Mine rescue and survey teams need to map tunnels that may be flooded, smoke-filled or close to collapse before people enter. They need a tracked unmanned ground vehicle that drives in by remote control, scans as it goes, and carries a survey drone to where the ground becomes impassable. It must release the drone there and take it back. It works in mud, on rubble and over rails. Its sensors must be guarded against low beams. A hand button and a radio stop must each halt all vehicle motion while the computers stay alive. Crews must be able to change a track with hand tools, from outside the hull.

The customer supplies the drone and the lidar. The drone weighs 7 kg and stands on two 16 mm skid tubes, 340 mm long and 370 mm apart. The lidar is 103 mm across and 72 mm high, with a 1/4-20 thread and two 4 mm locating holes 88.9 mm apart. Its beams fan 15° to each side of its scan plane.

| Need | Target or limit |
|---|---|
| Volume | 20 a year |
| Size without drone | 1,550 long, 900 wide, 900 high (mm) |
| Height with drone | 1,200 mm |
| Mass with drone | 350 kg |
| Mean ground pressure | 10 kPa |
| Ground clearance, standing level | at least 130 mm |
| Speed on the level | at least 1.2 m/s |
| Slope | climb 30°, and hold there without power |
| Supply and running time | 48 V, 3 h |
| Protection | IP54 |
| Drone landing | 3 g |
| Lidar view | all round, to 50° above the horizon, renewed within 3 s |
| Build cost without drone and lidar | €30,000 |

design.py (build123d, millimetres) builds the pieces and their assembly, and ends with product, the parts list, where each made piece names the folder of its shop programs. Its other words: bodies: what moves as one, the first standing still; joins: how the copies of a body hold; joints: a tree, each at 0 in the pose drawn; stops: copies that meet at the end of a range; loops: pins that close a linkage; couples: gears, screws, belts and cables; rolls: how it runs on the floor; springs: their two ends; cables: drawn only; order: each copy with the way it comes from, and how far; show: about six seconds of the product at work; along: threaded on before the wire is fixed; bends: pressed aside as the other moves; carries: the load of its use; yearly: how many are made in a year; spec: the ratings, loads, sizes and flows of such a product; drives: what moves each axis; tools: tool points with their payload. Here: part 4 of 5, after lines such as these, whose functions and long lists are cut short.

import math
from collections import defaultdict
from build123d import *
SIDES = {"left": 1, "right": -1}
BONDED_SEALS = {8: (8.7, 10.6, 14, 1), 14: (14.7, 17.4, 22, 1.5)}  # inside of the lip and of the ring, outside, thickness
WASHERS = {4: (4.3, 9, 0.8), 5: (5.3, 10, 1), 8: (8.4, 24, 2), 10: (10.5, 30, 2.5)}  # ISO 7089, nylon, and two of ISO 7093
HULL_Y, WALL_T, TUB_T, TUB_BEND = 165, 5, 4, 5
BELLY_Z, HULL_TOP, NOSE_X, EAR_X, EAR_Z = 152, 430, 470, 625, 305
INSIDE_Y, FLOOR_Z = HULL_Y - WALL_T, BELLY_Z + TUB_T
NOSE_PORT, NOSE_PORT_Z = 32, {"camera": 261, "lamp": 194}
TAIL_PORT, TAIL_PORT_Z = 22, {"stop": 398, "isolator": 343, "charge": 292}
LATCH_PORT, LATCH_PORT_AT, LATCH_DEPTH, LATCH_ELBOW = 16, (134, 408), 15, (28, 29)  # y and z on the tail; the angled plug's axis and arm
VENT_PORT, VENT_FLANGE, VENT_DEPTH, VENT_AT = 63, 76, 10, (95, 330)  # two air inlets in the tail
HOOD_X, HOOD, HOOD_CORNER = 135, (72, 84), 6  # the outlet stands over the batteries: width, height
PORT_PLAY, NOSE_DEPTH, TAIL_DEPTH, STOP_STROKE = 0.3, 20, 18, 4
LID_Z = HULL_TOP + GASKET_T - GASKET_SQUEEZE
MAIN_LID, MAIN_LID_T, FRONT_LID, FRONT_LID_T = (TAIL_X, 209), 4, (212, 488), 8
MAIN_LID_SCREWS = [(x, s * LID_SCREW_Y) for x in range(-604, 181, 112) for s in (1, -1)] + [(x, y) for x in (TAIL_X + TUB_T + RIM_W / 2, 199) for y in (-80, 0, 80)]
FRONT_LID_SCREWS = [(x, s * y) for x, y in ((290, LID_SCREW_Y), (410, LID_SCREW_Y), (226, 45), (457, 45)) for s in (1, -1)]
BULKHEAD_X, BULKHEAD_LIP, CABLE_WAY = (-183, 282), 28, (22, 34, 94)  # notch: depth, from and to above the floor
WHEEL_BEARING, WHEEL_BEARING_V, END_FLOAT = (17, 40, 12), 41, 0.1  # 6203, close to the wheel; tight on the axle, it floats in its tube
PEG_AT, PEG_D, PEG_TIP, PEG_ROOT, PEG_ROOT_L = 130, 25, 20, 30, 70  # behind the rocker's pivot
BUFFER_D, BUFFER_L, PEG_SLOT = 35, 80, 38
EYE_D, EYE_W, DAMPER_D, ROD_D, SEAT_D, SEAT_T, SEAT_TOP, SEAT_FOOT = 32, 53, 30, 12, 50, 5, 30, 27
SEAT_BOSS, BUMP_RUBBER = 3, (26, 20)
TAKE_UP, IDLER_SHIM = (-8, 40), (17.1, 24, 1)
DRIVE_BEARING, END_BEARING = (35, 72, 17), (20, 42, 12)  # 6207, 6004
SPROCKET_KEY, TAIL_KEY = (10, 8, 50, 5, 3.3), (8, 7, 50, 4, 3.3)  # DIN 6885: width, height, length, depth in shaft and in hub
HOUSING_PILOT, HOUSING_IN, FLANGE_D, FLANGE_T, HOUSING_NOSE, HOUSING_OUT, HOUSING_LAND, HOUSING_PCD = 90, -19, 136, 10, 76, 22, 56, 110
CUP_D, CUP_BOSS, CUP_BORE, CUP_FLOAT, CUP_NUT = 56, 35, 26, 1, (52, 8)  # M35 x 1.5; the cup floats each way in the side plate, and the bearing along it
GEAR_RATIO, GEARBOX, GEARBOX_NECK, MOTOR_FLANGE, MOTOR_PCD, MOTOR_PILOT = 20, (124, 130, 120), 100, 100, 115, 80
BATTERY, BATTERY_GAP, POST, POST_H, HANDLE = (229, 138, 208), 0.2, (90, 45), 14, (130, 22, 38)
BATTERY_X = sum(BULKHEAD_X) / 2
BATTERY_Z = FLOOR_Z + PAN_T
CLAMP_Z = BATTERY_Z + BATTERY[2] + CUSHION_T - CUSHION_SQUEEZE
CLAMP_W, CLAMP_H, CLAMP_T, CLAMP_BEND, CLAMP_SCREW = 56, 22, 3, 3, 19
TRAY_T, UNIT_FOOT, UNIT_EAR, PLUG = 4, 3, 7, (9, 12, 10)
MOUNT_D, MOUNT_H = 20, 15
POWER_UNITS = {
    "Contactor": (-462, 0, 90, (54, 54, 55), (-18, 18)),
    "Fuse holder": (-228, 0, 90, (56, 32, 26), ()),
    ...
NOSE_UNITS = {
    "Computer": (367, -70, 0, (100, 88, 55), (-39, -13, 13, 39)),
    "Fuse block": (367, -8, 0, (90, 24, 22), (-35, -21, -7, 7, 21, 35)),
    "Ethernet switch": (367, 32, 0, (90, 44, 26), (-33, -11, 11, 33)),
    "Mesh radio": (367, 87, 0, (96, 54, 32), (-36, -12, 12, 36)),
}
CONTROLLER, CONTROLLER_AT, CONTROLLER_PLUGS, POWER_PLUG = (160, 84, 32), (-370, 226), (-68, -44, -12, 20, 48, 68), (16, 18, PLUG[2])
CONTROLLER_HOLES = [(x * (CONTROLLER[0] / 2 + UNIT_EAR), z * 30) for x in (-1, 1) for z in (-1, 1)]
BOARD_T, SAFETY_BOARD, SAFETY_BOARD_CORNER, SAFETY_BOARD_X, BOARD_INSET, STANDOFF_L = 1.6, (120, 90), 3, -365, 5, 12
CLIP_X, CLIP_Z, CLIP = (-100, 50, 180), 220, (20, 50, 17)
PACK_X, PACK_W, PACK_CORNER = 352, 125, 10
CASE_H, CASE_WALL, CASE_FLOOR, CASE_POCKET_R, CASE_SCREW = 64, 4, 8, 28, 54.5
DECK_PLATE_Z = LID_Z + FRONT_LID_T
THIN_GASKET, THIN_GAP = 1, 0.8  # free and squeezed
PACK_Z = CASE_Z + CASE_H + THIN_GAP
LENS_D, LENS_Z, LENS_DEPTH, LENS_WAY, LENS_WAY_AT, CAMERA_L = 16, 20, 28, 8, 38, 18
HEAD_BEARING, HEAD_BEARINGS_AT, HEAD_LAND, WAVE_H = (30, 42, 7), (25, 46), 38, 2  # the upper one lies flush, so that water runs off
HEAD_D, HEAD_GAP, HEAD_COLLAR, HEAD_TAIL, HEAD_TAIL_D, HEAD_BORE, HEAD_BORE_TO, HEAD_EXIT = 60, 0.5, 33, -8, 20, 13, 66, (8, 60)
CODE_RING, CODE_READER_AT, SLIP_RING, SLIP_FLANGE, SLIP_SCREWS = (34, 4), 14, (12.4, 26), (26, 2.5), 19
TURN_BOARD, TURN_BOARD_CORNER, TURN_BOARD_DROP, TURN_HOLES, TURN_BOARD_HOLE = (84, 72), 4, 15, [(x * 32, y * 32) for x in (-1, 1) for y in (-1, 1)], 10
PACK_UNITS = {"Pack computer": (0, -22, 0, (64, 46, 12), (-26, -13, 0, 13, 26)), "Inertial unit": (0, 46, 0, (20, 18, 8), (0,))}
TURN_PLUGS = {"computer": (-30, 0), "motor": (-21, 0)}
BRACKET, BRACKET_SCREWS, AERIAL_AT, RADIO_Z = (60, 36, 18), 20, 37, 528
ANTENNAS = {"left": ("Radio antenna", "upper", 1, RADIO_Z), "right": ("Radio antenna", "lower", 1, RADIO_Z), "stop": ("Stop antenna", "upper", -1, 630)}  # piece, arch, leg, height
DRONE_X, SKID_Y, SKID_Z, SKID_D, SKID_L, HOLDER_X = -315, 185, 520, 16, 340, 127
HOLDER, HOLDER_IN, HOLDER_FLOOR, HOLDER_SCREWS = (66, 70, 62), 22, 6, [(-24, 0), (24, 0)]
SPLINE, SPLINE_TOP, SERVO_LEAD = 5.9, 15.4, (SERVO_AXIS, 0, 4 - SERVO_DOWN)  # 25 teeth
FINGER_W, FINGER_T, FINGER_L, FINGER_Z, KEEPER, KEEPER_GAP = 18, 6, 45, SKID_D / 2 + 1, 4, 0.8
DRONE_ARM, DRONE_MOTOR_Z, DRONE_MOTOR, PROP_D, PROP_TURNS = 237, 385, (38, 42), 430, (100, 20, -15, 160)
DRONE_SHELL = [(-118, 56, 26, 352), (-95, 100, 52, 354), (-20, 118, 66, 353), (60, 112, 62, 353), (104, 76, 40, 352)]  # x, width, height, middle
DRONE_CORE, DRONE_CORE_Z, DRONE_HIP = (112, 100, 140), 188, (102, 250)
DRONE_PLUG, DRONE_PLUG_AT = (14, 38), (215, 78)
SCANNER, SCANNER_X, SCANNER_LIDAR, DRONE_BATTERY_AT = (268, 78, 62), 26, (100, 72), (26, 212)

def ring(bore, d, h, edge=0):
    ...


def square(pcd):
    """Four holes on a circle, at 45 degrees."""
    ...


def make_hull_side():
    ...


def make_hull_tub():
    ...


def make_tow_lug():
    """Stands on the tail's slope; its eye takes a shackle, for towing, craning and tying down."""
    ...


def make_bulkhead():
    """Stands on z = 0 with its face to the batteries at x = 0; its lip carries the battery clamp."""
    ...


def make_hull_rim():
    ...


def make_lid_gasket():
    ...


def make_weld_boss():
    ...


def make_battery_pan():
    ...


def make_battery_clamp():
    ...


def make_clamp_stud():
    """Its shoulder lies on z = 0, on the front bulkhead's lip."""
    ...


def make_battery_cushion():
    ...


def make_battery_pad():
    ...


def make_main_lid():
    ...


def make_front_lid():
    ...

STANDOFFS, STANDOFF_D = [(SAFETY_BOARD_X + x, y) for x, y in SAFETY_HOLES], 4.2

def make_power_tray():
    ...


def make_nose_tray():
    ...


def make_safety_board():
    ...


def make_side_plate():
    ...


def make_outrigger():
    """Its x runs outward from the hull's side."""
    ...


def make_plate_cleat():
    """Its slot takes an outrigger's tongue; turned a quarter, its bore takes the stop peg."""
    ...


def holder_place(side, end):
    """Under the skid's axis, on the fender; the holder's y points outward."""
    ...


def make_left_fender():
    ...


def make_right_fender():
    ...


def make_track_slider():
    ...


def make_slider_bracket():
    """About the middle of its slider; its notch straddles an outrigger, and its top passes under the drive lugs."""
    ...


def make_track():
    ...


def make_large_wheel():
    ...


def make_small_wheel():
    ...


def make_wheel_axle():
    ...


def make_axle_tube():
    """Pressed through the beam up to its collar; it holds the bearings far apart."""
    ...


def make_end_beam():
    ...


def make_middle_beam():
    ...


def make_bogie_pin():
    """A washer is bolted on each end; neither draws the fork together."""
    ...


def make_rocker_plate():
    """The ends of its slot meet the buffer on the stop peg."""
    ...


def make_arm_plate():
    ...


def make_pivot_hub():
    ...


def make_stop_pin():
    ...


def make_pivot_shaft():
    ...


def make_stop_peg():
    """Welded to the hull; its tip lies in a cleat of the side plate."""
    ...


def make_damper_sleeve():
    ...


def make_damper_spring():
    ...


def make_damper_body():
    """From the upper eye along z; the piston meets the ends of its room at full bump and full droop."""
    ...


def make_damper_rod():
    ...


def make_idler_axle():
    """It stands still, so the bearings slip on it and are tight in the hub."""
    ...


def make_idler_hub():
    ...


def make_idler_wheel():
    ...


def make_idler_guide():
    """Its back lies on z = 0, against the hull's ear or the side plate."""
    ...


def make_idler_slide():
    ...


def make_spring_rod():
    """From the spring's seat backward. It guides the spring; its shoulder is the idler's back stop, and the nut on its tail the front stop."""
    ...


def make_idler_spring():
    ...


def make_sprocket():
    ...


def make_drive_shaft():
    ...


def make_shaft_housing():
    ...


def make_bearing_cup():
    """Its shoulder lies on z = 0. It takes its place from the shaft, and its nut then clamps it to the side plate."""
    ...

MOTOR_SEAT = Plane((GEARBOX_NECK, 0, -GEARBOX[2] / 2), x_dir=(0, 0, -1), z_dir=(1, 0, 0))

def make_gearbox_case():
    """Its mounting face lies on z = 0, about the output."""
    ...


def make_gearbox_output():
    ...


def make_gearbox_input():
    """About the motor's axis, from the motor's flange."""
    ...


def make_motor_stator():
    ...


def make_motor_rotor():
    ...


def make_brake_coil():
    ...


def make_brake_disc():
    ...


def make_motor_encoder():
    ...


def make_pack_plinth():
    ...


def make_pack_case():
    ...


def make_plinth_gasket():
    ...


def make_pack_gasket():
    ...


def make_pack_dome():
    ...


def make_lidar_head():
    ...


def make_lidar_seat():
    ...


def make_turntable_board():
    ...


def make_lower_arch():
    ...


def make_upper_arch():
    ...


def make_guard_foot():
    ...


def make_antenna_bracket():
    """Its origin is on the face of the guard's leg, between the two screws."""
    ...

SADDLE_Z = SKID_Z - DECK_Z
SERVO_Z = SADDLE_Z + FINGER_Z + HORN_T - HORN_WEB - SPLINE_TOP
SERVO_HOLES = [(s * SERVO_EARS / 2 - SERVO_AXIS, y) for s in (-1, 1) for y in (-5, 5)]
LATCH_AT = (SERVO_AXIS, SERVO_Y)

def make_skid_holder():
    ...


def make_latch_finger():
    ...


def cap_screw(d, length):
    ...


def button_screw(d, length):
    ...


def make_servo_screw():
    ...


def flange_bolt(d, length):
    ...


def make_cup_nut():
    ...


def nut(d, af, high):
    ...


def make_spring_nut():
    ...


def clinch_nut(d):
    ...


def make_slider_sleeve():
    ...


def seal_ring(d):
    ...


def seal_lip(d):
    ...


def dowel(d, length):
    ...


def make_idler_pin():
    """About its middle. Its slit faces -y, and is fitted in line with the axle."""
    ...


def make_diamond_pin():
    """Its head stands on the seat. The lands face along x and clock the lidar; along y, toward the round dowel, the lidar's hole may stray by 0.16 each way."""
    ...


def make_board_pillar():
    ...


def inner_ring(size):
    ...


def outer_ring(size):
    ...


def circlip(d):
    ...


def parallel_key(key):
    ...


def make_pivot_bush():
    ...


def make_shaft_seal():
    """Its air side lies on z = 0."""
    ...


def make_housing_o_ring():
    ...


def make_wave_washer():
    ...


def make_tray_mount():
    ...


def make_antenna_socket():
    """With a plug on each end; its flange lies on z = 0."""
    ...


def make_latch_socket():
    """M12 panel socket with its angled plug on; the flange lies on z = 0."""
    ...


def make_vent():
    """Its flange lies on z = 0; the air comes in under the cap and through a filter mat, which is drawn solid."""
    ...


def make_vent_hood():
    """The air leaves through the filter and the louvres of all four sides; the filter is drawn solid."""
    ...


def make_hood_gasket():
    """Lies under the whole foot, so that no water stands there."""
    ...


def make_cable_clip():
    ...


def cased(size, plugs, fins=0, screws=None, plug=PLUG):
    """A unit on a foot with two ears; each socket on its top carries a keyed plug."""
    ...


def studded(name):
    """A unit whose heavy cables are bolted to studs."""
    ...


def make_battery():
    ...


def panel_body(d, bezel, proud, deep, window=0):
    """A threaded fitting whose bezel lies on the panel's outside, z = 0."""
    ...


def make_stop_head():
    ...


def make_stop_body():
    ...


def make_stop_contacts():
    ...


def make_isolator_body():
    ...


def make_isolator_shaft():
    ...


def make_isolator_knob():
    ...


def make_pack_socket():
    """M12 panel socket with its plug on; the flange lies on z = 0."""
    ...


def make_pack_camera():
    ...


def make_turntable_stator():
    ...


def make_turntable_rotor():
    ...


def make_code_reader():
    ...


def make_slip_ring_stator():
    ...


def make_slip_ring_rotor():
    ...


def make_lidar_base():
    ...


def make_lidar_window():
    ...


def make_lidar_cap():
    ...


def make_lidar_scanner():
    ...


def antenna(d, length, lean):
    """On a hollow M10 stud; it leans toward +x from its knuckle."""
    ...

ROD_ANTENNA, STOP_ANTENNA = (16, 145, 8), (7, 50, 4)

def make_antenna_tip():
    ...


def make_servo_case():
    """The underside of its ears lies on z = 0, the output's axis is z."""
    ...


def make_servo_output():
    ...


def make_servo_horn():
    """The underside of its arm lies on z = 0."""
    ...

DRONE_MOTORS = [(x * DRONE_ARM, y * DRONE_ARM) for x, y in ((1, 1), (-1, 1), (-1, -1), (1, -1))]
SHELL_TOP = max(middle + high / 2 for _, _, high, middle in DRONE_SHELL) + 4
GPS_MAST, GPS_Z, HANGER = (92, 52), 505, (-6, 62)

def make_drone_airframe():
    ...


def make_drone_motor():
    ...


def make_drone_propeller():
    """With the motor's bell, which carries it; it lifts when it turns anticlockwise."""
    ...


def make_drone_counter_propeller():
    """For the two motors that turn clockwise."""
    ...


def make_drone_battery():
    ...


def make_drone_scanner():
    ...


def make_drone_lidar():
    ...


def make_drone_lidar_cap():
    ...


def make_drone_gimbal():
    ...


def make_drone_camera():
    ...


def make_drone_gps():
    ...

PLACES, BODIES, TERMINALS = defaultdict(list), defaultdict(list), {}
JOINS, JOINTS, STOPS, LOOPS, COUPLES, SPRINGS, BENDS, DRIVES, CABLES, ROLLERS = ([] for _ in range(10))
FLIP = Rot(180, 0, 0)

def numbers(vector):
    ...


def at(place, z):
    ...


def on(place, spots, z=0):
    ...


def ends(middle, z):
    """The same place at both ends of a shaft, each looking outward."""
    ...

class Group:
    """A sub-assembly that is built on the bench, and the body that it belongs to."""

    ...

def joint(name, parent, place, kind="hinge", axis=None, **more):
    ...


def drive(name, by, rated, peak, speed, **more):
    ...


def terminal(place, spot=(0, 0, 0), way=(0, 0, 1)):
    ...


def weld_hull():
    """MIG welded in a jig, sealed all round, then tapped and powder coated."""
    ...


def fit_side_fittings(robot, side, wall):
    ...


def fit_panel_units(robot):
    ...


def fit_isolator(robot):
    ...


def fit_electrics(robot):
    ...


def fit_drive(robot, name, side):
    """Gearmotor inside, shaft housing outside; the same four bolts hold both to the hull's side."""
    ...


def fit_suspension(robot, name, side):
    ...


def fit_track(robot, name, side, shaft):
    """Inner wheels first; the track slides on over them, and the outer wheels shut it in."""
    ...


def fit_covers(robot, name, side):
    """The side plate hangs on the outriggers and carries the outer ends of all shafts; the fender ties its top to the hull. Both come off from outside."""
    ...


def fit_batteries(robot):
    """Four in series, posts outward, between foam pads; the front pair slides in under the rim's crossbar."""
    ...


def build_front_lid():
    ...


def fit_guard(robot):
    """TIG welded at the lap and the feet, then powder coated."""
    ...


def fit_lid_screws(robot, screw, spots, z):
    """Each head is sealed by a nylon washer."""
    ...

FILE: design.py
def fit_lids(robot):
    robot.fit("Lid gasket", Pos(0, 0, HULL_TOP), 40)
    robot.take(build_front_lid(), (0, 0, 50))
    fit_lid_screws(robot, "Front lid screw", FRONT_LID_SCREWS, DECK_PLATE_Z)
    lid = Group("main lid")
    lid.fit("Main lid", Pos(0, 0, LID_Z))
    lid.fit("Hood gasket", Pos(HOOD_X, 0, LID_Z + MAIN_LID_T), 5)
    lid.fit("Vent hood", Pos(HOOD_X, 0, LID_Z + MAIN_LID_T + THIN_GAP), 15)
    lid.fit("Vent nut", Pos(HOOD_X, 0, LID_Z) * FLIP, 10)
    robot.take(lid, (0, 0, 40))
    fit_lid_screws(robot, "Main lid screw", MAIN_LID_SCREWS, LID_Z + MAIN_LID_T)


HOLDERS = {f"{name} {where} latch": (side, end) for name, side in SIDES.items() for where, end in (("rear", -1), ("front", 1))}
LATCH_OPEN = -90


def fit_holders(robot):
    for latch, (side, end) in HOLDERS.items():
        place = holder_place(side, end)
        robot.fit("Skid holder", place, 10)
        robot.fit("Holder washer", on(place, HOLDER_SCREWS, HOLDER_FLOOR), 70)
        robot.fit("Pack screw", on(place, HOLDER_SCREWS, HOLDER_FLOOR + WASHERS[4][2]), 70)
        axis = place * Pos(*LATCH_AT, SERVO_Z)
        servo = robot.unit([("Servo case", axis, "hull"), ("Servo output", axis, latch)], (0, 0, 45))
        robot.fit("Servo screw", on(axis, SERVO_HOLES, 2.5), 22)
        joint(latch, "hull", axis, range=[LATCH_OPEN, 0])
        drive(latch, servo, 0.5, 1.4, 270)  # at 5 V
        TERMINALS[latch] = [terminal(axis, SERVO_LEAD, (1, 0, 0))]


def fit_drone(robot):
    base = Pos(DRONE_X, 0, SKID_Z)
    lidar = base * Pos(SCANNER_X - (SCANNER[0] + SCANNER_LIDAR[0]) / 2 - 2, 0, DRONE_CORE_Z - SCANNER[2] / 2 - 6)
    parts = [("Drone airframe", base), ("Drone scanner", base * Pos(SCANNER_X, 0, DRONE_CORE_Z)), ("Drone lidar", lidar), ("Drone gimbal", at(base, SHELL_TOP)), ("Drone camera", at(base, SHELL_TOP + 19)), ("Drone GPS", base * Pos(*GPS_MAST, GPS_Z))]
    parts.append(("Drone plug", base * Location((DRONE_PLUG_AT[0], 0, DRONE_PLUG_AT[1]), (0, 90, 0))))
    parts += [("Drone lidar cap", place) for place in ends(lidar, SCANNER_LIDAR[1] / 2 - 13)]
    parts += [("Drone battery", base * Pos(DRONE_CORE[0] / 2, side * DRONE_BATTERY_AT[0], DRONE_BATTERY_AT[1])) for side in SIDES.values()]
    parts = [(*part, "drone") for part in parts]
    joint("drone", "hull", base, "slide", range=[0, 400], loose=True, after={latch: LATCH_OPEN for latch in HOLDERS})  # it flies off on its own batteries and controller
    for k, (place, turn) in enumerate(zip(on(base, DRONE_MOTORS, DRONE_MOTOR_Z), PROP_TURNS), 1):
        propeller = "Drone counter propeller" if k % 2 else "Drone propeller"
        parts += [("Drone motor", place, "drone"), (propeller, place * Rot(0, 0, turn), f"propeller {k}")]
        joint(f"propeller {k}", "drone", place)
        drive(f"propeller {k}", [f"Drone motor-{k}", f"{propeller}-{(k + 1) // 2}"], 0.6, 1.2, 36000)
    robot.unit(parts, (0, 0, 100))
    for latch, (side, end) in HOLDERS.items():
        pivot = holder_place(side, end) * Pos(*LATCH_AT, SADDLE_Z + FINGER_Z)
        finger = Group(f"{latch} finger", latch)
        finger.fit("Servo horn", pivot, join=("press", BODIES[latch][0]))
        finger.fit("Latch finger", pivot, 10)
        robot.take(finger, (0, 0, 10))
        robot.steps[-1]["turn"] = {"at": numbers(pivot.position), "axis": [0, 0, 1], "angle": LATCH_OPEN}  # it goes on while the servo stands open, and the servo turns it shut
        robot.fit("Hub screw", at(pivot, FINGER_T), 12, body=latch)


def build_robot():
    robot = Group("robot")
    hull, walls = weld_hull()
    robot.take(hull)
    for side, wall in zip(SIDES.values(), walls):
        fit_side_fittings(robot, side, wall)
    fit_electrics(robot)
    fit_panel_units(robot)
    for name, side in SIDES.items():
        shaft = fit_drive(robot, name, side)
        fit_suspension(robot, name, side)
        fit_track(robot, name, side, shaft)
        fit_covers(robot, name, side)
    fit_isolator(robot)
    fit_batteries(robot)
    fit_lids(robot)
    fit_guard(robot)
    fit_holders(robot)
    fit_drone(robot)
    return robot.steps


ORDER = build_robot()

# Supply rails and what hangs on them
#   48 V, 100 A: four 12 V 55 Ah batteries > fuse > isolator > contactor > two motor controllers, each set to draw 50 A at most; back by the
#     earth bar. Battery leads are 16 mm2, the controllers' 10 mm2. Each controller feeds its motor through 3 x 6 mm2 of silicone cable
#     (48 A, and 96 A for seconds) and reads its encoder and Hall sensors. Behind the isolator, branch fuses guard the thin leads of both
#     converters (5 A) and the battery monitor (1 A).
#   Charging: socket > 20 A fuse > ahead of the isolator, so the robot charges switched off and locked. The charger's plug bridges a pilot
#     contact, and the safety board then keeps the contactor open and the brakes on. On boost the cells need 0.53 m3/h of air, or 15 cm2
#     in and out (IEC 62485-2): it enters by two vents in the tail and leaves by the hood over the batteries, 19 cm2 each.
#   24 V, 6 A: isolated converter > safety board > safety relay > stop receiver.
#     Both channels of the relay run through the stop button and then the receiver, so either opens both. The relay resets only while the
#     contactor's mirror contact is shut. Each of its three contacts has cables of its own:
#       1. SAFE > the board's drivers of the contactor and of both spring brakes (1.1 A each), and its 5 V (3 A) for the four latch
#          servos (1.9 A stalled, a 2 A fuse a side; the logic has another converter). The servos' leads plug in outside, at the tail.
#       2. The safe-torque-off inputs of both controllers, which stop the motors even if the contactor welds.
#       3. The 12 V of the turntable's board and motor.
#   12 V, 12 A: isolated converter > fuse block > computer, Ethernet switch, mesh radio, lamp and lidar pack.
#     In the pack: pack computer > four cameras, inertial unit, slip ring > lidar, and turntable board > motor (1 A peak) and code reader.
#   Each thin cable carries its own return, and no current runs through the hull. The five leads to the front lid end in plugs under it,
#     and their loops let it be lifted 200 mm to reach these.
#   CAN: computer > safety board > both controllers, a short star that is terminated on the board. Ethernet: switch > computer, radio and pack. USB: computer > nose camera.
RED, DARK, GREY, BLUE, YELLOW = "red rubber", "black rubber", "grey plastic", "blue plastic", "yellow plastic"


def bent(d, finish, corners, body="hull"):
    """A cable through corners, each rounded to a little over three diameters."""
    ways = [(b - a).normalized() for a, b in zip(corners, corners[1:])]
    points = [(corners[0], ways[0])]
    for corner, a, b in zip(corners[1:], ways, ways[1:]):
        run = 3.3 * d * math.tan(math.radians(a.get_angle(b)) / 2)
        points += [(corner - a * run, a), (corner + b * run, b)] if run > 0.3 else []
    points.append((corners[-1], ways[-1]))
    CABLES.append({"d": d, "finish": finish, "through": [[body, numbers(spot), numbers(way)] for spot, way in points]})


def cable(d, finish, start, end, *via, level=0):
    """From terminal to terminal by way of some corners; it rises to level from terminals that look up."""
    clear = lambda spot, way: spot + way * max(4.5 * d, level - spot.Z if way.Z > 0.9 else 0)
    bent(d, finish, [start[0], clear(*start), *map(Vector, via), clear(*end), end[0]])


def lane(side, z):
    """Along a hull wall from the rear bay to the nose, through the bulkheads' notches and the clips."""
    y = side * (INSIDE_Y - CLIP[2] / 2)
    return [(BULKHEAD_X[0] - 26, y, z), (BULKHEAD_X[1] + 24, y, z)]


def bight(plug, y, high, low):
    """A service loop under a plug that looks down: across the hull to y, and down to where it turns back."""
    return [(plug[0].X, plug[0].Y, high), (plug[0].X, y, high), (plug[0].X, y, low)]


def lug(stud, way, r=5):
    """A ring lug that leaves a stud sideways."""
    return stud + Vector(way) * r - Vector(0, 0, 6), Vector(way)


def post(end, side, which, way):
    x, y = BATTERY_X + end * (BATTERY[0] + BATTERY_GAP) / 2 + which * POST[0], side * ((BATTERY[1] + BATTERY_GAP) / 2 + POST[1])
    return lug(Vector(x, y, BATTERY_Z + BATTERY[2] + POST_H), way, 9)


def wire_power():
    # The heavy cables end in crimped ring lugs under rubber boots, which are left out
    ends_of, board = TERMINALS, TERMINALS["Safety board"]
    (fuse_out, fuse_in), (switched, live, coil, _), earth = ends_of["Fuse holder"], ends_of["Contactor"], ends_of["Earth bar"]
    for side in SIDES.values():
        bent(8, DARK, [post(-1, side, 1, (1, 0, 0))[0], post(1, side, -1, (-1, 0, 0))[0]])
    left, right = (post(1, side, 1, (0, -side, 0)) for side in SIDES.values())
    cable(8, DARK, left, right, *[(left[0].X, y, CLAMP_Z + CLAMP_H + 10) for y in (40, -40)])
    plus, minus = (post(-1, side, -1, (0, -side, 0)) for side in SIDES.values())
    cable(8, RED, plus, fuse_in, (-180, 46, 380), (-228, 30, 380), level=290)
    cable(8, DARK, minus, earth[3], (-180, -46, 380), (-228, -30, 380), (-218, -44, 290))
    cable(8, RED, fuse_out, ends_of["Isolator"][1], (-290, -14, 343), level=300)
    cable(8, RED, ends_of["Isolator"][0], live, (-476, 0, 343))
    for (name, side), stud, z in zip(SIDES.items(), earth[1::-1], (266, 256)):
        supply, ground, _, phases, sensors, bus = ends_of[f"{name} controller"]
        power, brake, encoder = ends_of[f"{name} motor"]
        cable(6, RED, lug(switched[0], (1, 0, 0)), supply, (-418, side * 44, 232))
        cable(6, DARK, stud, ground, (-286, side * 24, z), (-414, side * 24, z), level=z)
        bent(12, "orange rubber", [power[0], Vector(phases[0].X, power[0].Y, power[0].Z), Vector(phases[0].X, power[0].Y, phases[0].Z), phases[0]])
        cable(4, GREY, encoder, sensors, (-246, side * 50, 286), (-322, side * 62, 272))
        cable(3, GREY, board[f"{name} CAN"], bus, level=212)
        cable(3, DARK, board[f"{name} brake"], brake, level=240)
    charge_feed, charge, branches, feed = ends_of["Branch fuses"]
    cable(6, RED, live, feed, (-430, 8, 284), (-310, 8, 284), level=284)
    for name, side in (("Converter 24 V", 1), ("Converter 12 V", -1)):
        cable(3, RED, branches, ends_of[name][0], (-300, side * 28, 218), (-390, side * 28, 218), level=218)
    cable(3, DARK, earth[2], ends_of["Converter 24 V"][0], (-292, -40, 230), (-340, -6, 230), (-402, 20, 230), level=230)
    cable(3, DARK, earth[2], ends_of["Converter 12 V"][0], (-270, -106, 237), (-352, -106, 237), level=237)
    cable(3, RED, branches, board["battery"], (-300, -2, 222), (-390, -16, 222), level=222)
    cable(3, DARK, earth[2], board["battery"], (-290, -52, 238), (-390, -26, 238), level=238)
    cable(3, DARK, board["contactor"], coil, level=252)
    plus, minus, pilot = ends_of["Charge socket"]
    cable(4, RED, fuse_out, charge_feed, level=228)
    cable(4, RED, plus, charge, (-520, -12, 294), level=294)
    cable(4, DARK, minus, earth[2], (-540, -24, 290), (-500, -30, 252), (-480, -116, 252), (-290, -116, 252), level=252)
    cable(3, GREY, pilot, board["pilot"], (-520, -8, 274), (-420, -34, 274), level=244)


def wire_stop():
    ends_of, board = TERMINALS, TERMINALS["Safety board"]
    supply, loop_out, loop_back, safe, others = ends_of["Safety relay"]
    button, receiver = ends_of["Stop contacts"], ends_of["Stop receiver"]
    cable(3, RED, ends_of["Converter 24 V"][1], board["supply"], level=240)
    cable(4, GREY, board["relay"], supply, (-365, 58, 206), (-322, 60, 206), (-302, 70, 224))
    cable(4, YELLOW, loop_out, button[0], (-290, 10, 300), (-400, 8, 410), level=250)
    cable(4, YELLOW, button[1], receiver[2], (-500, 26, 386), (-500, 26, 290), (-470, 70, 256), level=230)
    cable(4, YELLOW, receiver[1], loop_back, (-420, 112, 262), (-290, 112, 262), level=262)
    cable(3, YELLOW, ends_of["Contactor"][3], loop_out, (-430, 60, 270), (-300, 90, 270), level=256)
    cable(4, YELLOW, safe, board["safe"], (-250, 30, 246), (-300, -20, 246), level=232)
    cable(3, YELLOW, others, ends_of["left controller"][2], (-250, 100, 252), (-382, 100, 252), level=252)
    cable(3, YELLOW, others, ends_of["right controller"][2], (-244, 40, 274), (-250, -40, 274), (-382, -100, 274), level=252)
    cable(3, YELLOW, others, ends_of["Fuse block"][4], (-226, 120, 225), *lane(1, 225), (326, 122, 250), (350, 10, 290), level=225)


def wire_controls():
    ends_of, board = TERMINALS, TERMINALS["Safety board"]
    block, computer, switch, radio = (ends_of[name] for name in ("Fuse block", "Computer", "Ethernet switch", "Mesh radio"))
    cable(4, GREY, board["computer"], computer[1], (-304, 20, 202), (-286, 50, 202), (-205, 56, 215), *lane(1, 236), (330, 100, 290), level=202)
    cable(5, RED, ends_of["Converter 12 V"][1], block[0], (-330, -112, 244), (-262, -126, 240), *lane(-1, 228), (318, -124, 286), (318, -30, 286), level=244)
    for plug, load, z in zip(block[1:], (radio[0], switch[0], computer[0]), (250, 238, 266)):
        cable(3, RED, plug, load, level=z)
    cable(3, RED, block[5], ends_of["Nose lamp"][0], (NOSE_X - NOSE_DEPTH - 13.5, 0, 234), level=234)
    cable(4, DARK, computer[3], ends_of["Nose camera"][0], level=272)
    cable(4, BLUE, computer[2], switch[1], level=278)
    cable(4, BLUE, radio[1], switch[2], level=262)
    cable(5, RED, ends_of["Pack socket"][0], block[4], *bight(ends_of["Pack socket"][0], -130, 385, 335), level=335)
    cable(5, BLUE, ends_of["Pack socket"][1], switch[3], *bight(ends_of["Pack socket"][1], -130, 370, 315), (415, -40, 315), level=315)
    below = {name: ends_of[f"{name} antenna socket"][1] for name in ANTENNAS}
    cable(3, DARK, below["left"], radio[3], *bight(below["left"], -90, 380, 325), level=274)
    cable(3, DARK, below["right"], radio[2], *bight(below["right"], 130, 380, 350), (404, -30, 350), (404, -30, 328), level=274)
    loop = [(326, -50, 384), (326, 130, 384), (326, 130, 345), (326, -40, 345), (326, -40, 305), (318, 118, 270)]
    cable(3, RED, below["stop"], ends_of["Stop receiver"][0], *loop, *lane(1, 214)[::-1], (-240, 134, 272), (-440, 124, 274), level=274)
    for name in ANTENNAS:
        stud, (above, _) = ends_of[f"{name} antenna"][0], ends_of[f"{name} antenna socket"]
        drop = [(stud[0].X, stud[0].Y, DECK_PLATE_Z + 60)] if name == "stop" else []
        cable(3, RED if drop else DARK, stud, above, *drop)
    for name, side in SIDES.items():
        outside, inside = ends_of[f"{name} latch socket"]
        cable(4, DARK, inside, board[f"{name} latches"], (-560, side * 120, 408), (-312, side * 24, 408), (-312, side * 24, 300), level=240)
        for where, z, way in (("rear", 454, -1), ("front", 450, 1)):  # tied along the fender's web, clear of the lid
            (servo, out), y, plug = ends_of[f"{name} {where} latch"][0], side * (HULL_Y - 1.7), outside[0] + Vector(1.6 * way, 0, 0)
            turn = servo + out * 28
            bent(3, DARK, [servo, turn, *map(Vector, [(turn.X, y, turn.Z), (turn.X, y, z), (plug.X, y, z), (plug.X, plug.Y, z)]), plug])


def wire_pack():
    ends_of, base = TERMINALS, Vector(PACK_X, 0, PACK_Z)
    computer, under = ends_of["Pack computer"], -TURN_BOARD_DROP - BOARD_T
    for start, plug in zip([*ends_of["Pack socket"][2:], ends_of["Inertial unit"][0]], (computer[1], computer[4], computer[3])):
        cable(2, GREY, start, plug, level=plug[0].Z + 9)
    for spot, plug, finish in (((0, 0, -TURN_BOARD_DROP), computer[2], BLUE), ((*TURN_PLUGS["computer"], under), computer[0], RED)):
        start = base + Vector(spot)
        bent(2, finish, [start, Vector(start.X, start.Y, plug[0].Z + 9), plug[0] + Vector(0, 0, 9), plug[0]])
    bent(2, DARK, [base + Vector(TURN_PLUGS["motor"]), base + Vector(*TURN_PLUGS["motor"], -TURN_BOARD_DROP)])
    for k, port in enumerate(((29, -6), (12, -4), (-29, -6), (0, -40))):
        out, port = Vector(1, 0, 0).rotate(Axis.Z, 90 * k), Vector(PACK_X + port[0], port[1], computer[0][0].Z - PLUG[2])
        way = [(PACK_W / 2 - CAMERA_L, LENS_Z), (LENS_WAY_AT, LENS_Z), (LENS_WAY_AT, -3), (53, -12), (53, -31)]
        bent(1.5, DARK, [base + out * r + Vector(0, 0, z) for r, z in way] + [port + Vector(0, 0, 10), port])
    (lead, out), (mouth, _), (ring_top, _) = ends_of["Lidar"]
    bent(4, DARK, [lead, lead + out * 26, mouth + out * 54, base + Vector(0, 0, HEAD_EXIT[1]), ring_top], "turntable")


def wire_drone():
    """The leads of the scanner and the camera, as the drone's maker fits them."""
    nose, low = SCANNER_X + SCANNER[0] / 2, DRONE_PLUG_AT[1]
    radio = [(nose, 0, 172), (225, -8, 170), (340, -14, 142), (368, -14, 100), (310, 0, low), (175, 0, low), (125, 0, 115), (SCANNER_X + 70, 0, 115)]
    data = [(DRONE_SHELL[-1][0], 0, 345), (150, 0, 345), (200, 0, 290), (200, 0, 235), (140, 0, 205), (140, 0, DRONE_CORE_Z - 5)]
    spare = [(5, 0, 120), (5, 0, 81), (70, 0, 81), (70, 0, 108)]
    camera = [(35, 20, 485), (56, 20, 485), (42, 20, 440), (16, 10, 424)]
    for d, finish, corners in ((4, DARK, radio), (3, DARK, data), (3, DARK, spare), (3, RED, camera)):
        bent(d, finish, [Vector(DRONE_X, 0, SKID_Z) + Vector(corner) for corner in corners], "drone")


wire_power()
wire_stop()
wire_controls()
wire_pack()
wire_drone()


def placed(name, piece):
    return [place * piece for place in PLACES[name]]


if __name__ == "__main__":
    assembly = Compound(children=[
        *placed("Hull tub", make_hull_tub()),  # Hull tub
        *placed("Hull side", make_hull_side()),  # Hull side
        *placed("Hull rim", make_hull_rim()),  # Hull rim
        *placed("Bulkhead", make_bulkhead()),  # Bulkhead
        *placed("Battery pan", make_battery_pan()),  # Battery pan
        *placed("Weld boss", make_weld_boss()),  # Weld boss
        *placed("Stop peg", make_stop_peg()),  # Stop peg
        *placed("Outrigger", make_outrigger()),  # Outrigger
        *placed("Lid gasket", make_lid_gasket()),  # Lid gasket
        *placed("Main lid", make_main_lid()),  # Main lid
        *placed("Front lid", make_front_lid()),  # Front lid
        *placed("Power tray", make_power_tray()),  # Power tray
        *placed("Nose tray", make_nose_tray()),  # Nose tray
        *placed("Battery clamp", make_battery_clamp()),  # Battery clamp
        *placed("Battery cushion", make_battery_cushion()),  # Battery cushion
        *placed("Battery pad", make_battery_pad()),  # Battery pad
        *placed("Safety board", make_safety_board()),  # Safety board
        *placed("Side plate", make_side_plate()),  # Side plate
        *placed("Plate cleat", make_plate_cleat()),  # Plate cleat
        *placed("Left fender", make_left_fender()),  # Left fender
        *placed("Right fender", make_right_fender()),  # Right fender
        *placed("Track slider", make_track_slider()),  # Track slider
        *placed("Large wheel", make_large_wheel()),  # Large wheel
        *placed("Small wheel", make_small_wheel()),  # Small wheel
        *placed("Wheel axle", make_wheel_axle()),  # Wheel axle
        *placed("End beam", make_end_beam()),  # End beam
        *placed("Middle beam", make_middle_beam()),  # Middle beam
        *placed("Bogie pin", make_bogie_pin()),  # Bogie pin
        *placed("Rocker plate", make_rocker_plate()),  # Rocker plate
        *placed("Arm plate", make_arm_plate()),  # Arm plate
        *placed("Pivot hub", make_pivot_hub()),  # Pivot hub
        *placed("Stop pin", make_stop_pin()),  # Stop pin
        *placed("Pivot shaft", make_pivot_shaft()),  # Pivot shaft
        *placed("Damper sleeve", make_damper_sleeve()),  # Damper sleeve
        *placed("Idler axle", make_idler_axle()),  # Idler axle
        *placed("Idler hub", make_idler_hub()),  # Idler hub
        *placed("Idler wheel", make_idler_wheel()),  # Idler wheel
        *placed("Idler guide", make_idler_guide()),  # Idler guide
        *placed("Sprocket", make_sprocket()),  # Sprocket
        *placed("Drive shaft", make_drive_shaft()),  # Drive shaft
        *placed("Shaft housing", make_shaft_housing()),  # Shaft housing
        *placed("Bearing cup", make_bearing_cup()),  # Bearing cup
        *placed("Pack plinth", make_pack_plinth()),  # Pack plinth
        *placed("Pack case", make_pack_case()),  # Pack case
        *placed("Plinth gasket", make_plinth_gasket()),  # Plinth gasket
        *placed("Pack gasket", make_pack_gasket()),  # Pack gasket
        *placed("Pack dome", make_pack_dome()),  # Pack dome
        *placed("Lidar head", make_lidar_head()),  # Lidar head
        *placed("Lidar seat", make_lidar_seat()),  # Lidar seat
        *placed("Turntable board", make_turntable_board()),  # Turntable board
        *placed("Lower arch", make_lower_arch()),  # Lower arch
        *placed("Upper arch", make_upper_arch()),  # Upper arch
        *placed("Guard foot", make_guard_foot()),  # Guard foot
        *placed("Antenna bracket", make_antenna_bracket()),  # Antenna bracket
        *placed("Skid holder", make_skid_holder()),  # Skid holder
        *placed("Latch finger", make_latch_finger()),  # Latch finger
        *placed("Tow lug", make_tow_lug()),  # Tow lug
        *placed("Clamp stud", make_clamp_stud()),  # Clamp stud
        *placed("Slider bracket", make_slider_bracket()),  # Slider bracket
        *placed("Axle tube", make_axle_tube()),  # Axle tube
        *placed("Idler slide", make_idler_slide()),  # Idler slide
        *placed("Spring rod", make_spring_rod()),  # Spring rod
        *placed("Idler spring", make_idler_spring()),  # Idler spring
        *placed("Track", make_track()),  # Track
        *placed("Damper body", make_damper_body()),  # Damper body
        *placed("Damper rod", make_damper_rod()),  # Damper rod
        *placed("Damper spring", make_damper_spring()),  # Damper spring
        *placed("Damper buffer", ring(ROD_D, *BUMP_RUBBER, 1)),  # Damper buffer
        *placed("Gearbox case", make_gearbox_case()),  # Gearbox case
        *placed("Gearbox output", make_gearbox_output()),  # Gearbox output
        *placed("Gearbox input", make_gearbox_input()),  # Gearbox input
        *placed("Motor stator", make_motor_stator()),  # Motor stator
        *placed("Motor rotor", make_motor_rotor()),  # Motor rotor
        *placed("Brake coil", make_brake_coil()),  # Brake coil
        *placed("Brake disc", make_brake_disc()),  # Brake disc
        *placed("Motor encoder", make_motor_encoder()),  # Motor encoder
        *placed("Wheel bearing inner ring", inner_ring(WHEEL_BEARING)),  # Wheel bearing inner ring
        *placed("Wheel bearing outer ring", outer_ring(WHEEL_BEARING)),  # Wheel bearing outer ring
        *placed("End bearing inner ring", inner_ring(END_BEARING)),  # End bearing inner ring
        *placed("End bearing outer ring", outer_ring(END_BEARING)),  # End bearing outer ring
        *placed("Drive bearing inner ring", inner_ring(DRIVE_BEARING)),  # Drive bearing inner ring
        *placed("Drive bearing outer ring", outer_ring(DRIVE_BEARING)),  # Drive bearing outer ring
        *placed("Head bearing inner ring", inner_ring(HEAD_BEARING)),  # Head bearing inner ring
        *placed("Head bearing outer ring", outer_ring(HEAD_BEARING)),  # Head bearing outer ring
        *placed("Pivot bush", make_pivot_bush()),  # Pivot bush
        *placed("Shaft seal", make_shaft_seal()),  # Shaft seal
        *placed("Housing O-ring", make_housing_o_ring()),  # Housing O-ring
        *placed("Wave washer", make_wave_washer()),  # Wave washer
        *placed("Shaft circlip", circlip(35)),  # Shaft circlip
        *placed("Head circlip", circlip(30)),  # Head circlip
        *placed("Housing circlip", circlip(72)),  # Housing circlip
        *placed("Sprocket key", parallel_key(SPROCKET_KEY)),  # Sprocket key
        *placed("Gearbox key", parallel_key(TAIL_KEY)),  # Gearbox key
        *placed("Battery", make_battery()),  # Battery
        *placed("Motor controller", cased(CONTROLLER, CONTROLLER_PLUGS, 3, CONTROLLER_HOLES, POWER_PLUG)),  # Motor controller
        *placed("Contactor", studded("Contactor")),  # Contactor
        *placed("Fuse holder", studded("Fuse holder")),  # Fuse holder
        *placed("Earth bar", studded("Earth bar")),  # Earth bar
        *placed("Safety relay", cased(*POWER_UNITS["Safety relay"][3:])),  # Safety relay
        *placed("Branch fuses", cased(*POWER_UNITS["Branch fuses"][3:])),  # Branch fuses
        *placed("Converter 24 V", cased(*POWER_UNITS["Converter 24 V"][3:], 2)),  # Converter 24 V
        *placed("Converter 12 V", cased(*POWER_UNITS["Converter 12 V"][3:], 2)),  # Converter 12 V
        *placed("Stop receiver", cased(*POWER_UNITS["Stop receiver"][3:])),  # Stop receiver
        *placed("Computer", cased(*NOSE_UNITS["Computer"][3:], 5)),  # Computer
        *placed("Fuse block", cased(*NOSE_UNITS["Fuse block"][3:])),  # Fuse block
        *placed("Ethernet switch", cased(*NOSE_UNITS["Ethernet switch"][3:])),  # Ethernet switch
        *placed("Mesh radio", cased(*NOSE_UNITS["Mesh radio"][3:])),  # Mesh radio
        *placed("Pack computer", cased(*PACK_UNITS["Pack computer"][3:])),  # Pack computer
        *placed("Inertial unit", cased(*PACK_UNITS["Inertial unit"][3:])),  # Inertial unit
        *placed("Nose camera", panel_body(NOSE_PORT, 42, 8, NOSE_DEPTH, 22)),  # Nose camera
        *placed("Nose lamp", panel_body(NOSE_PORT, 42, 6, NOSE_DEPTH, 30)),  # Nose lamp
        *placed("Charge socket", panel_body(TAIL_PORT, 32, 14, TAIL_DEPTH)),  # Charge socket
        *placed("Vent", make_vent()),  # Vent
        *placed("Vent hood", make_vent_hood()),  # Vent hood
        *placed("Vent gasket", ring(VENT_PORT, VENT_FLANGE, THIN_GASKET)),  # Vent gasket
        *placed("Hood gasket", make_hood_gasket()),  # Hood gasket
        *placed("Stop button", make_stop_body()),  # Stop button
        *placed("Stop button head", make_stop_head()),  # Stop button head
        *placed("Stop contacts", make_stop_contacts()),  # Stop contacts
        *placed("Isolator", make_isolator_body()),  # Isolator
        *placed("Isolator knob", make_isolator_knob()),  # Isolator knob
        *placed("Tray mount", make_tray_mount()),  # Tray mount
        *placed("Cable clip", make_cable_clip()),  # Cable clip
        *placed("Antenna socket", make_antenna_socket()),  # Antenna socket
        *placed("Latch socket", make_latch_socket()),  # Latch socket
        *placed("Radio antenna", antenna(*ROD_ANTENNA)),  # Radio antenna
        *placed("Stop antenna", antenna(*STOP_ANTENNA)),  # Stop antenna
        *placed("Antenna tip", make_antenna_tip()),  # Antenna tip
        *placed("Pack socket", make_pack_socket()),  # Pack socket
        *placed("Pack camera", make_pack_camera()),  # Pack camera
        *placed("Turntable stator", make_turntable_stator()),  # Turntable stator
        *placed("Turntable rotor", make_turntable_rotor()),  # Turntable rotor
        *placed("Code ring", ring(HEAD_TAIL_D, *CODE_RING, 0.3)),  # Code ring
        *placed("Code reader", make_code_reader()),  # Code reader
        *placed("Slip ring stator", make_slip_ring_stator()),  # Slip ring stator
        *placed("Slip ring rotor", make_slip_ring_rotor()),  # Slip ring rotor
        *placed("Lidar base", make_lidar_base()),  # Lidar base
        *placed("Lidar window", make_lidar_window()),  # Lidar window
        *placed("Lidar cap", make_lidar_cap()),  # Lidar cap
        *placed("Lidar scanner", make_lidar_scanner()),  # Lidar scanner
        *placed("Servo case", make_servo_case()),  # Servo case
        *placed("Servo output", make_servo_output()),  # Servo output
        *placed("Servo horn", make_servo_horn()),  # Servo horn
        *placed("Drone airframe", make_drone_airframe()),  # Drone airframe
        *placed("Drone motor", make_drone_motor()),  # Drone motor
        *placed("Drone propeller", make_drone_propeller()),  # Drone propeller
        *placed("Drone counter propeller", make_drone_counter_propeller()),  # Drone counter propeller
        *placed("Drone battery", make_drone_battery()),  # Drone battery
        *placed("Drone scanner", make_drone_scanner()),  # Drone scanner
        *placed("Drone lidar", make_drone_lidar()),  # Drone lidar
        *placed("Drone lidar cap", make_drone_lidar_cap()),  # Drone lidar cap
        *placed("Drone gimbal", make_drone_gimbal()),  # Drone gimbal
        *placed("Drone camera", make_drone_camera()),  # Drone camera
        *placed("Drone GPS", make_drone_gps()),  # Drone GPS
        *placed("Drone plug", ring(4.2, *DRONE_PLUG, 2)),  # Drone plug
        *placed("Axle bolt", flange_bolt(10, 20)),  # Axle bolt
        *placed("Pivot bolt", flange_bolt(8, 16)),  # Pivot bolt
        *placed("Housing bolt", flange_bolt(8, 30)),  # Housing bolt
        *placed("Motor screw", cap_screw(8, 25)),  # Motor screw
        *placed("Slider screw", cap_screw(6, 25)),  # Slider screw
        *placed("Idler screw", cap_screw(5, 30)),  # Idler screw
        *placed("Bracket screw", cap_screw(5, 20)),  # Bracket screw
        *placed("Plinth screw", cap_screw(4, 75)),  # Plinth screw
        *placed("Pack screw", cap_screw(4, 12)),  # Pack screw
        *placed("Unit screw", cap_screw(4, 8)),  # Unit screw
        *placed("Lidar screw", cap_screw(6.35, 19.05)),  # Lidar screw
        *placed("Fender screw", button_screw(6, 12)),  # Fender screw
        *placed("Tray screw", button_screw(6, 10)),  # Tray screw
        *placed("Front lid screw", button_screw(5, 16)),  # Front lid screw
        *placed("Main lid screw", button_screw(5, 12)),  # Main lid screw
        *placed("Hub screw", button_screw(3, 8)),  # Hub screw
        *placed("Board screw", button_screw(3, 6)),  # Board screw
        *placed("Servo screw", make_servo_screw()),  # Servo screw
        *placed("Spring nut", make_spring_nut()),  # Spring nut
        *placed("Cup nut", make_cup_nut()),  # Cup nut
        *placed("Vent nut", nut(VENT_PORT, 70, 5)),  # Vent nut

        *placed("Socket nut", nut(LATCH_PORT, 19, 2.8)),  # Socket nut
        *placed("Nose nut", nut(32, 36, 5)),  # Nose nut
        *placed("Panel nut", nut(22, 27, 5)),  # Panel nut
        *placed("Fender nut", clinch_nut(6)),  # Fender nut
        *placed("Holder nut", clinch_nut(4)),  # Holder nut
        *placed("Slider sleeve", make_slider_sleeve()),  # Slider sleeve
        *placed("M8 seal ring", seal_ring(8)),  # M8 seal ring
        *placed("M8 seal lip", seal_lip(8)),  # M8 seal lip
        *placed("M14 seal ring", seal_ring(14)),  # M14 seal ring
        *placed("M14 seal lip", seal_lip(14)),  # M14 seal lip
        *placed("Stop buffer", ring(PEG_D + 0.1, BUFFER_D, BUFFER_L, 1)),  # Stop buffer
        *placed("Lid washer", ring(*WASHERS[5])),  # Lid washer
        *placed("Holder washer", ring(*WASHERS[4])),  # Holder washer
        *placed("Pivot washer", ring(*WASHERS[8])),  # Pivot washer
        *placed("Axle washer", ring(*WASHERS[10])),  # Axle washer
        *placed("Idler shim", ring(*IDLER_SHIM)),  # Idler shim
        *placed("Head grommet", ring(4, HEAD_EXIT[0] + 0.9, 10, 0.5)),  # Head grommet
        *placed("Slip ring bush", ring(4.9, HEAD_BORE + 0.2, 6, 0.5)),  # Slip ring bush
        *placed("Web bolt", flange_bolt(6, 12)),  # Web bolt
        *placed("Clamp screw", button_screw(6, 16)),  # Clamp screw
        *placed("Isolator shaft", make_isolator_shaft()),  # Isolator shaft
        *placed("Board standoff", ring(3, STANDOFF_D, STANDOFF_L)),  # Board standoff
        *placed("Board pillar", make_board_pillar()),  # Board pillar
        *placed("Guide dowel", dowel(6, 14)),  # Guide dowel
        *placed("Idler pin", make_idler_pin()),  # Idler pin
        *placed("Lidar dowel", dowel(4, 10)),  # Lidar dowel
        *placed("Diamond pin", make_diamond_pin()),  # Diamond pin
    ])

ORANGE, BLACK, GUNMETAL = "#f0561d paint", "#18191b paint", "#3d3f3e paint"
HARD_GREY, DYED_BLACK = "#3d3f3e anodised aluminium", "#18191b anodised aluminium"
STEEL, SHEET, ALLOY = "mild steel S235", "aluminium 5052-H32", "aluminium 6061-T6"
MADE = {
    "Hull tub": (STEEL, ORANGE), "Hull side": (STEEL, ORANGE), "Hull rim": (STEEL, ORANGE), "Bulkhead": (STEEL, ORANGE), "Battery pan": (STEEL, ORANGE),
    "Weld boss": (STEEL, ORANGE), "Stop peg": (STEEL, ORANGE), "Outrigger": (STEEL, ORANGE), "Lid gasket": ("rubber EPDM", "black rubber"), "Main lid": (SHEET, BLACK),
    "Front lid": (ALLOY, BLACK), "Power tray": (SHEET, "aluminium"), "Nose tray": (SHEET, "aluminium"), "Battery clamp": (STEEL, "zinc steel"),
    "Battery cushion": ("foam", "black rubber"), "Battery pad": ("foam", "black rubber"), "Safety board": ("FR4", "green plastic"), "Side plate": (ALLOY, ORANGE),
    "Plate cleat": (ALLOY, ORANGE), "Left fender": (SHEET, BLACK), "Right fender": (SHEET, BLACK), "Track slider": ("HDPE", "black plastic"),
    "Large wheel": (ALLOY, HARD_GREY), "Small wheel": (ALLOY, HARD_GREY), "Wheel axle": ("steel C45", "zinc steel"), "End beam": (ALLOY, HARD_GREY),
    "Middle beam": (ALLOY, HARD_GREY), "Bogie pin": ("stainless steel 304", "steel"), "Rocker plate": (STEEL, GUNMETAL), "Arm plate": (STEEL, GUNMETAL),
    "Pivot hub": (STEEL, GUNMETAL), "Stop pin": (STEEL, GUNMETAL), "Pivot shaft": ("alloy steel 42CrMo4", "chrome"), "Damper sleeve": (ALLOY, "aluminium"),
    "Idler axle": ("steel C45", "zinc steel"), "Idler hub": (ALLOY, HARD_GREY), "Idler wheel": (ALLOY, HARD_GREY), "Idler guide": (STEEL, "zinc steel"),
    "Sprocket": (ALLOY, HARD_GREY), "Drive shaft": ("alloy steel 42CrMo4", "zinc steel"), "Shaft housing": (ALLOY, HARD_GREY), "Bearing cup": (ALLOY, HARD_GREY),
    "Pack plinth": (ALLOY, DYED_BLACK), "Pack case": (ALLOY, DYED_BLACK), "Plinth gasket": ("rubber EPDM", "black rubber"),
    "Pack gasket": ("rubber EPDM", "black rubber"), "Pack dome": (ALLOY, "aluminium"), "Lidar head": (ALLOY, "aluminium"), "Lidar seat": (ALLOY, "aluminium"),
    "Turntable board": ("FR4", "green plastic"), "Lower arch": (SHEET, BLACK), "Upper arch": (SHEET, BLACK), "Guard foot": (SHEET, BLACK),
    "Antenna bracket": (ALLOY, "aluminium"), "Skid holder": ("PA12", "black plastic"), "Latch finger": ("PA12", "black plastic"),
    "Tow lug": (STEEL, ORANGE), "Clamp stud": (STEEL, ORANGE), "Slider bracket": (STEEL, ORANGE), "Axle tube": (ALLOY, HARD_GREY),
    "Idler slide": ("phosphor bronze", "bronze"), "Spring rod": ("stainless steel 304", "steel"), "Idler spring": ("spring steel", "zinc steel"),
}


def thread(d, pitch, z0, z1, male=True, place=Pos()):
    return {"male": male, "d": d, "pitch": pitch, "from": numbers(at(place, z0).position), "to": numbers(at(place, z1).position)}


def bought(name, grams, material, finish, *threads):
    return {"bought": name, "grams": grams, "material": material, "finish": finish, **({"threads": list(threads)} if threads else {})}


def unit(name, parts):
    return {piece: bought(name, *entry) for piece, entry in parts.items()}


def rings(piece, name, grams=None):
    if grams:
        return unit(name, {f"{piece} inner ring": (round(0.3 * grams), "steel", "steel"), f"{piece} outer ring": (round(0.7 * grams), "steel", "steel")})
    return {f"{piece} {which} ring": {"bought": name} for which in ("inner", "outer")}


STANDARD = {
    "Motor screw": "ISO4762 M8x25", "Slider screw": "ISO4762 M6x25", "Idler screw": "ISO4762 M5x30", "Bracket screw": "ISO4762 M5x20", "Plinth screw": "ISO4762 M4x75",
    "Pack screw": "ISO4762 M4x12", "Unit screw": "ISO4762 M4x8", "Fender screw": "ISO7380 M6x12", "Tray screw": "ISO7380 M6x10", "Front lid screw": "ISO7380 M5x16",
    "Main lid screw": "ISO7380 M5x12", "Hub screw": "ISO7380 M3x8", "Clamp screw": "ISO7380 M6x16", "Board screw": "ISO7380 M3x6", "Servo screw": "TAPPING 2.9x9.5",
    "Spring nut": "ISO7040 M8", "Lid washer": "NYLON M5", "Holder washer": "ISO7089 M4", "Fender nut": "CLINCH M6", "Holder nut": "CLINCH M4", "Board standoff": "STANDOFF M3x12", "Guide dowel": "ISO2338 6x14",
    "Lidar dowel": "ISO2338 4x10", "Housing O-ring": "ORING 122x2",
}
BOUGHT = {
    "Track": bought("corded rubber track 205 wide, 48 ribs, two rows of drive lugs", 16000, "rubber", "#2c2e29 rubber"),
    "Stop buffer": bought("polyurethane buffer tube 25 x 35 x 80, 90 Shore A", 45, "TPU", "black rubber"),
    "Axle bolt": bought("hex flange bolt M10 x 20, class 8.8, zinc plated, with a locking patch, DIN 6921", 27.6, "steel, class 8.8", "zinc steel", thread(10, 1.5, -3, -20)),
    "Pivot bolt": bought("hex flange bolt M8 x 16, class 8.8, zinc plated, with a locking patch, DIN 6921", 15, "steel, class 8.8", "zinc steel", thread(8, 1.25, -2.5, -16)),
    "Housing bolt": bought("hex flange bolt M8 x 30, class 8.8, zinc plated, with a locking patch, DIN 6921", 19.5, "steel, class 8.8", "zinc steel", thread(8, 1.25, -8, -30)),
    "Web bolt": bought("hex flange bolt M6 x 12, class 8.8, zinc plated, with a locking patch, DIN 6921", 6.8, "steel, class 8.8", "zinc steel", thread(6, 1, -2, -12)),
    "Lidar screw": bought("socket cap screw 1/4-20 UNC x 3/4, stainless", 6, "stainless steel 304", "steel", thread(6.35, 1.27, 0, -19.05)),
    "Board pillar": bought("brass board pillar M3, 15 long, stud and tapped hole", 3, "brass", "brass", thread(3, 0.5, 0, -6), thread(3, 0.5, 15, 7, False)),
    "Nose nut": bought("thin panel nut M32x1.5, hexagon 36, brass", 11, "brass", "nickel", thread(32, 1.5, 0, 5, False)),
    "Panel nut": bought("thin panel nut M22x1.5, hexagon 27, brass", 8, "brass", "nickel", thread(22, 1.5, 0, 5, False)),
    "Vent nut": bought("thin panel nut M63x1.5, hexagon 70, nylon", 7, "PA6", "black plastic", thread(VENT_PORT, 1.5, 0, 5, False)),
    "Socket nut": bought("hex lock nut M16x1.5, 19 across flats, 2.8 high", 2.6, "brass", "nickel", thread(LATCH_PORT, 1.5, 0, 2.8, False)),
    "Cup nut": bought("slotted lock nut KM7, M35x1.5, blackened", 53, "steel", "blackened steel", thread(CUP_BOSS, 1.5, 0, CUP_NUT[1], False)),
    "Pivot washer": bought("large or penny washer ISO7093 M8, 24 x 2, zinc steel", 6.2, "steel", "zinc steel"),
    "Axle washer": bought("large or penny washer ISO7093 M10, 30 x 2.5, zinc steel", 12.2, "steel", "zinc steel"),
    "Diamond pin": bought("diamond locating pin, head 3.95 x 5, press-fit shank 3 p6 x 5, hardened stainless", 0.6, "stainless steel 420", "steel"),
    "Idler shim": bought("shim ring 17 x 24 x 1, steel, DIN 988", 1.7, "steel", "steel"),
    "Idler pin": bought("slotted spring pin ISO 8752 5 x 45, heavy duty, 17.54 kN, zinc flake coated", 4.2, "spring steel", "zinc steel"),
    **rings("Wheel bearing", "sealed ball bearing 6203-2RS C3, 17 x 40 x 12", 65),
    **rings("End bearing", "sealed ball bearing 6004-2RS, 20 x 42 x 12", 69),
    **rings("Drive bearing", "sealed ball bearing 6207-2RS C3, 35 x 72 x 17", 290),
    **rings("Head bearing", "sealed ball bearing 6806-2RS C3, 30 x 42 x 7", 26),
    "Slider sleeve": bought("flanged compression limiter for M6, 9 x 20, steel", 5.2, "steel", "zinc steel"),
    **{name: entry for d, (bore, _, outside, t) in BONDED_SEALS.items() for name, entry in unit(f"bonded seal M{d}, {bore} x {outside} x {t}, nitrile, 400 bar", {
        f"M{d} seal ring": (round(d * d / 120, 2), "steel", "zinc steel"), f"M{d} seal lip": (round(d * d / 1600, 2), "rubber", "black rubber")}).items()},
    "Head grommet": bought("rubber cable seal 4 x 8.9 x 10, for an 8 mm hole", 0.5, "rubber EPDM", "black rubber"),
    "Slip ring bush": bought("silicone bush 5 x 13 x 6", 0.8, "silicone", "grey rubber"),
    "Pivot bush": bought("flanged composite bush 20 x 23 x 16.5, flange 30", 15, "steel", "bronze"),
    "Shaft seal": bought("rotary shaft seal 45 x 62 x 7, type AS, nbr", 22, "rubber NBR", "black rubber"),
    "Shaft circlip": bought("retaining ring DIN 471 for a 35 mm shaft", 4, "spring steel", "blackened steel"),
    "Head circlip": bought("retaining ring DIN 471 for a 30 mm shaft", 3, "spring steel", "blackened steel"),
    "Housing circlip": bought("retaining ring DIN 472 for a 72 mm bore", 18, "spring steel", "blackened steel"),
    "Sprocket key": bought("parallel key DIN6885 A 10 x 8 x 50, steel C45", 30, "steel C45", "steel"),
    "Gearbox key": bought("parallel key DIN6885 A 8 x 7 x 50, steel C45", 21, "steel C45", "steel"),
    "Wave washer": {**bought("wave washer for a 42 mm bearing, 35 x 41.6 x 0.5, 3.3 high free, 65 N at 2", 1.5, "spring steel", "blackened steel"), "flexible": True},
    **unit("coil-over damper 190 mm, 31 mm stroke, 160 N/mm spring on a threaded collar, set to 8.5 mm of preload, bump stop, bushed eyes", {
        "Damper body": (260, "aluminium", "black paint"), "Damper rod": (190, "steel", "chrome"), "Damper spring": (450, "spring steel", "#8b8e90 paint"), "Damper buffer": (10, "TPU", "black rubber")}),
    **unit("right-angle hypoid gearbox 20:1, 25 mm hollow shaft, 230 N m", {
        "Gearbox case": (4200, "aluminium", "grey paint", *[thread(8, 1.25, 0, -20, False, place) for place in on(Pos(), square(HOUSING_PCD))], *[thread(8, 1.25, 0, -18, False, place) for place in on(Location(MOTOR_SEAT), square(MOTOR_PCD))]),
        "Gearbox output": (1200, "steel", "steel"), "Gearbox input": (275, "steel", "steel")}),
    **unit("brushless servo motor 48 V 1.8 kW, 6.2 N m and 48 A at 2800 rpm, 12.5 N m peak, 3500 rpm at most, with 24 V 10 N m holding brake and encoder", {
        "Motor stator": (3900, "aluminium", "black paint"), "Motor rotor": (2350, "steel", "steel"), "Brake coil": (1500, "steel", "zinc steel"), "Brake disc": (120, "steel", "blackened steel"), "Motor encoder": (150, "aluminium", "aluminium")}),
    "Motor controller": bought("brushless motor controller 48 V, 50 A rated, 100 A peak, CAN, with precharge and safe torque off", 650, "aluminium", "#27405e paint"),
    "Battery": bought("sealed lead-acid battery 12 V 55 Ah, with carrying handle", 17500, "ABS", "#55585c plastic"),
    "Contactor": bought("sealed DC contactor 150 A, 24 V coil, with mirror contact", 430, "PA6", "black plastic"),
    "Fuse holder": bought("fuse holder with bolt-down fuse 100 A 58 V", 90, "PA6", "#9c1c16 plastic"),
    "Branch fuses": bought("blade fuse block 58 V: one way of 20 A on its own, and 5 A, 5 A and 1 A on a common feed", 45, "PA6", "black plastic"),
    "Earth bar": bought("bus bar 150 A, four M6 studs", 110, "brass", "brass"),
    "Safety relay": bought("two-channel safety relay 24 V, three 6 A contacts, feedback loop, manual reset by the receiver", 140, "PA6", "yellow plastic"),
    "Converter 24 V": bought("isolated DC converter 48 V to 24 V 150 W", 260, "aluminium", "aluminium"),
    "Converter 12 V": bought("isolated DC converter 48 V to 12 V 150 W", 260, "aluminium", "aluminium"),
    "Stop receiver": bought("wireless emergency stop receiver 24 V 1 W, two safety contacts", 45, "ABS", "#d8b21c plastic"),
    "Computer": bought("fanless navigation computer 12 V 35 W", 900, "aluminium", "#2b2d30 paint"),
    "Fuse block": bought("blade fuse block, five ways, 12 V, with return bar", 70, "PA6", "black plastic"),
    "Ethernet switch": bought("gigabit Ethernet switch 12 V 3 W", 150, "aluminium", "#3a5f8a paint"),
    "Mesh radio": bought("mesh radio 2.4 GHz, two antenna ports, 12 V 10 W", 310, "aluminium", "#c9cbc8 paint"),
    "Tray mount": bought("rubber buffer mount 20 x 15 M6, stud 10 mm and tapped hole", 14, "rubber", "black rubber", thread(6, 1, 0, -10), thread(6, 1, MOUNT_H, MOUNT_H - 7, False)),
    "Cable clip": bought("adhesive cable clip, 46 x 13 opening", 5, "PA6", "black plastic"),
    "Nose camera": bought("sealed M32 panel camera, USB 5 V 1.5 W", 70, "aluminium", "black paint", thread(32, 1.5, -1, -NOSE_DEPTH)),
    "Nose lamp": bought("sealed M32 panel LED lamp 12 V 5 W", 60, "aluminium", "black paint", thread(32, 1.5, -1, -NOSE_DEPTH)),
    "Charge socket": bought("sealed M22 panel socket, two touch-proof poles 30 A and a pilot contact, with cap", 35, "PA6", "black plastic", thread(22, 1.5, -1, -TAIL_DEPTH)),
    "Vent": bought("M63 filter vent, 19 cm2 free, IP55", 60, "PA6", "black plastic", thread(VENT_PORT, 1.5, -1, -VENT_DEPTH)),
    "Vent gasket": bought("flat sealing ring for M63, 63 x 76 x 1, EPDM", 2, "rubber EPDM", "black rubber"),
    "Hood gasket": bought("flat foot gasket, 72 square x 1, EPDM, sold with the filter hood", 2, "rubber EPDM", "black rubber"),
    "Vent hood": bought("louvred filter hood on an M63 thread, 19 cm2 free, IP55", 150, "PA6", "black plastic", thread(VENT_PORT, 1.5, 0, -VENT_DEPTH)),
    **unit("latching emergency stop switch, 40 mm mushroom, 22 mm hole, two NC contacts, IP65", {"Stop button": (18, "PA6", "yellow plastic", thread(22, 1.5, -1, -13)), "Stop button head": (14, "PA6", "red plastic"), "Stop contacts": (34, "PA6", "black plastic")}),
    **unit("lockable battery isolator 150 A 48 V, 22 mm hole", {"Isolator": (160, "PA6", "black plastic", thread(22, 1.5, 8, -2)), "Isolator shaft": (12, "steel", "steel", thread(3, 0.5, 16, 7, False)), "Isolator knob": (25, "PA6", "red plastic")}),
    "Antenna socket": bought("sealed coaxial bulkhead adapter 50 ohm on an M12 x 1.5 thread, with its two plugs, IP67", 32, "brass", "nickel", thread(12, 1.5, 0, -FRONT_LID_T)),
    "Latch socket": bought("M12 panel socket on an M16 thread, four poles 4 A, with its angled plug for two leads, IP67", 42, "brass", "black plastic", thread(LATCH_PORT, 1.5, -1, -9)),
    "Radio antenna": bought("rod antenna 2.4 GHz on an M10 stud", 45, "ABS", "black plastic", thread(10, 1.5, 0, -BRACKET[1])),
    **unit("stub antenna 868 MHz on an M10 stud", {"Stop antenna": (25, "brass", "nickel", thread(10, 1.5, 0, -BRACKET[1])), "Antenna tip": (2, "ABS", "red plastic")}),
    "Pack socket": bought("M12 panel socket on an M16 thread, with its plug", 40, "brass", "nickel", thread(16, 1.5, 0, -CASE_FLOOR)),
    "Pack computer": bought("embedded computer module 12 V 10 W, four camera ports", 90, "aluminium", "#2b2d30 paint"),
    "Inertial unit": bought("inertial measurement unit 5 V 0.3 W", 12, "aluminium", "#b03020 paint"),
    "Pack camera": bought("colour camera 16 mm, 3.3 V 0.4 W, wide lens", 9, "aluminium", "black paint"),
    **unit("frameless brushless motor 12 V, 50 mm stator, 14 mm stack, 0.42 N m", {"Turntable stator": (95, "steel", "copper"), "Turntable rotor": (45, "steel", "nickel")}),
    **unit("magnetic ring encoder 34 x 20 with its read head, 3.3 V", {"Code ring": (14, "steel", "blackened steel"), "Code reader": (1, "PA6", "black plastic")}),
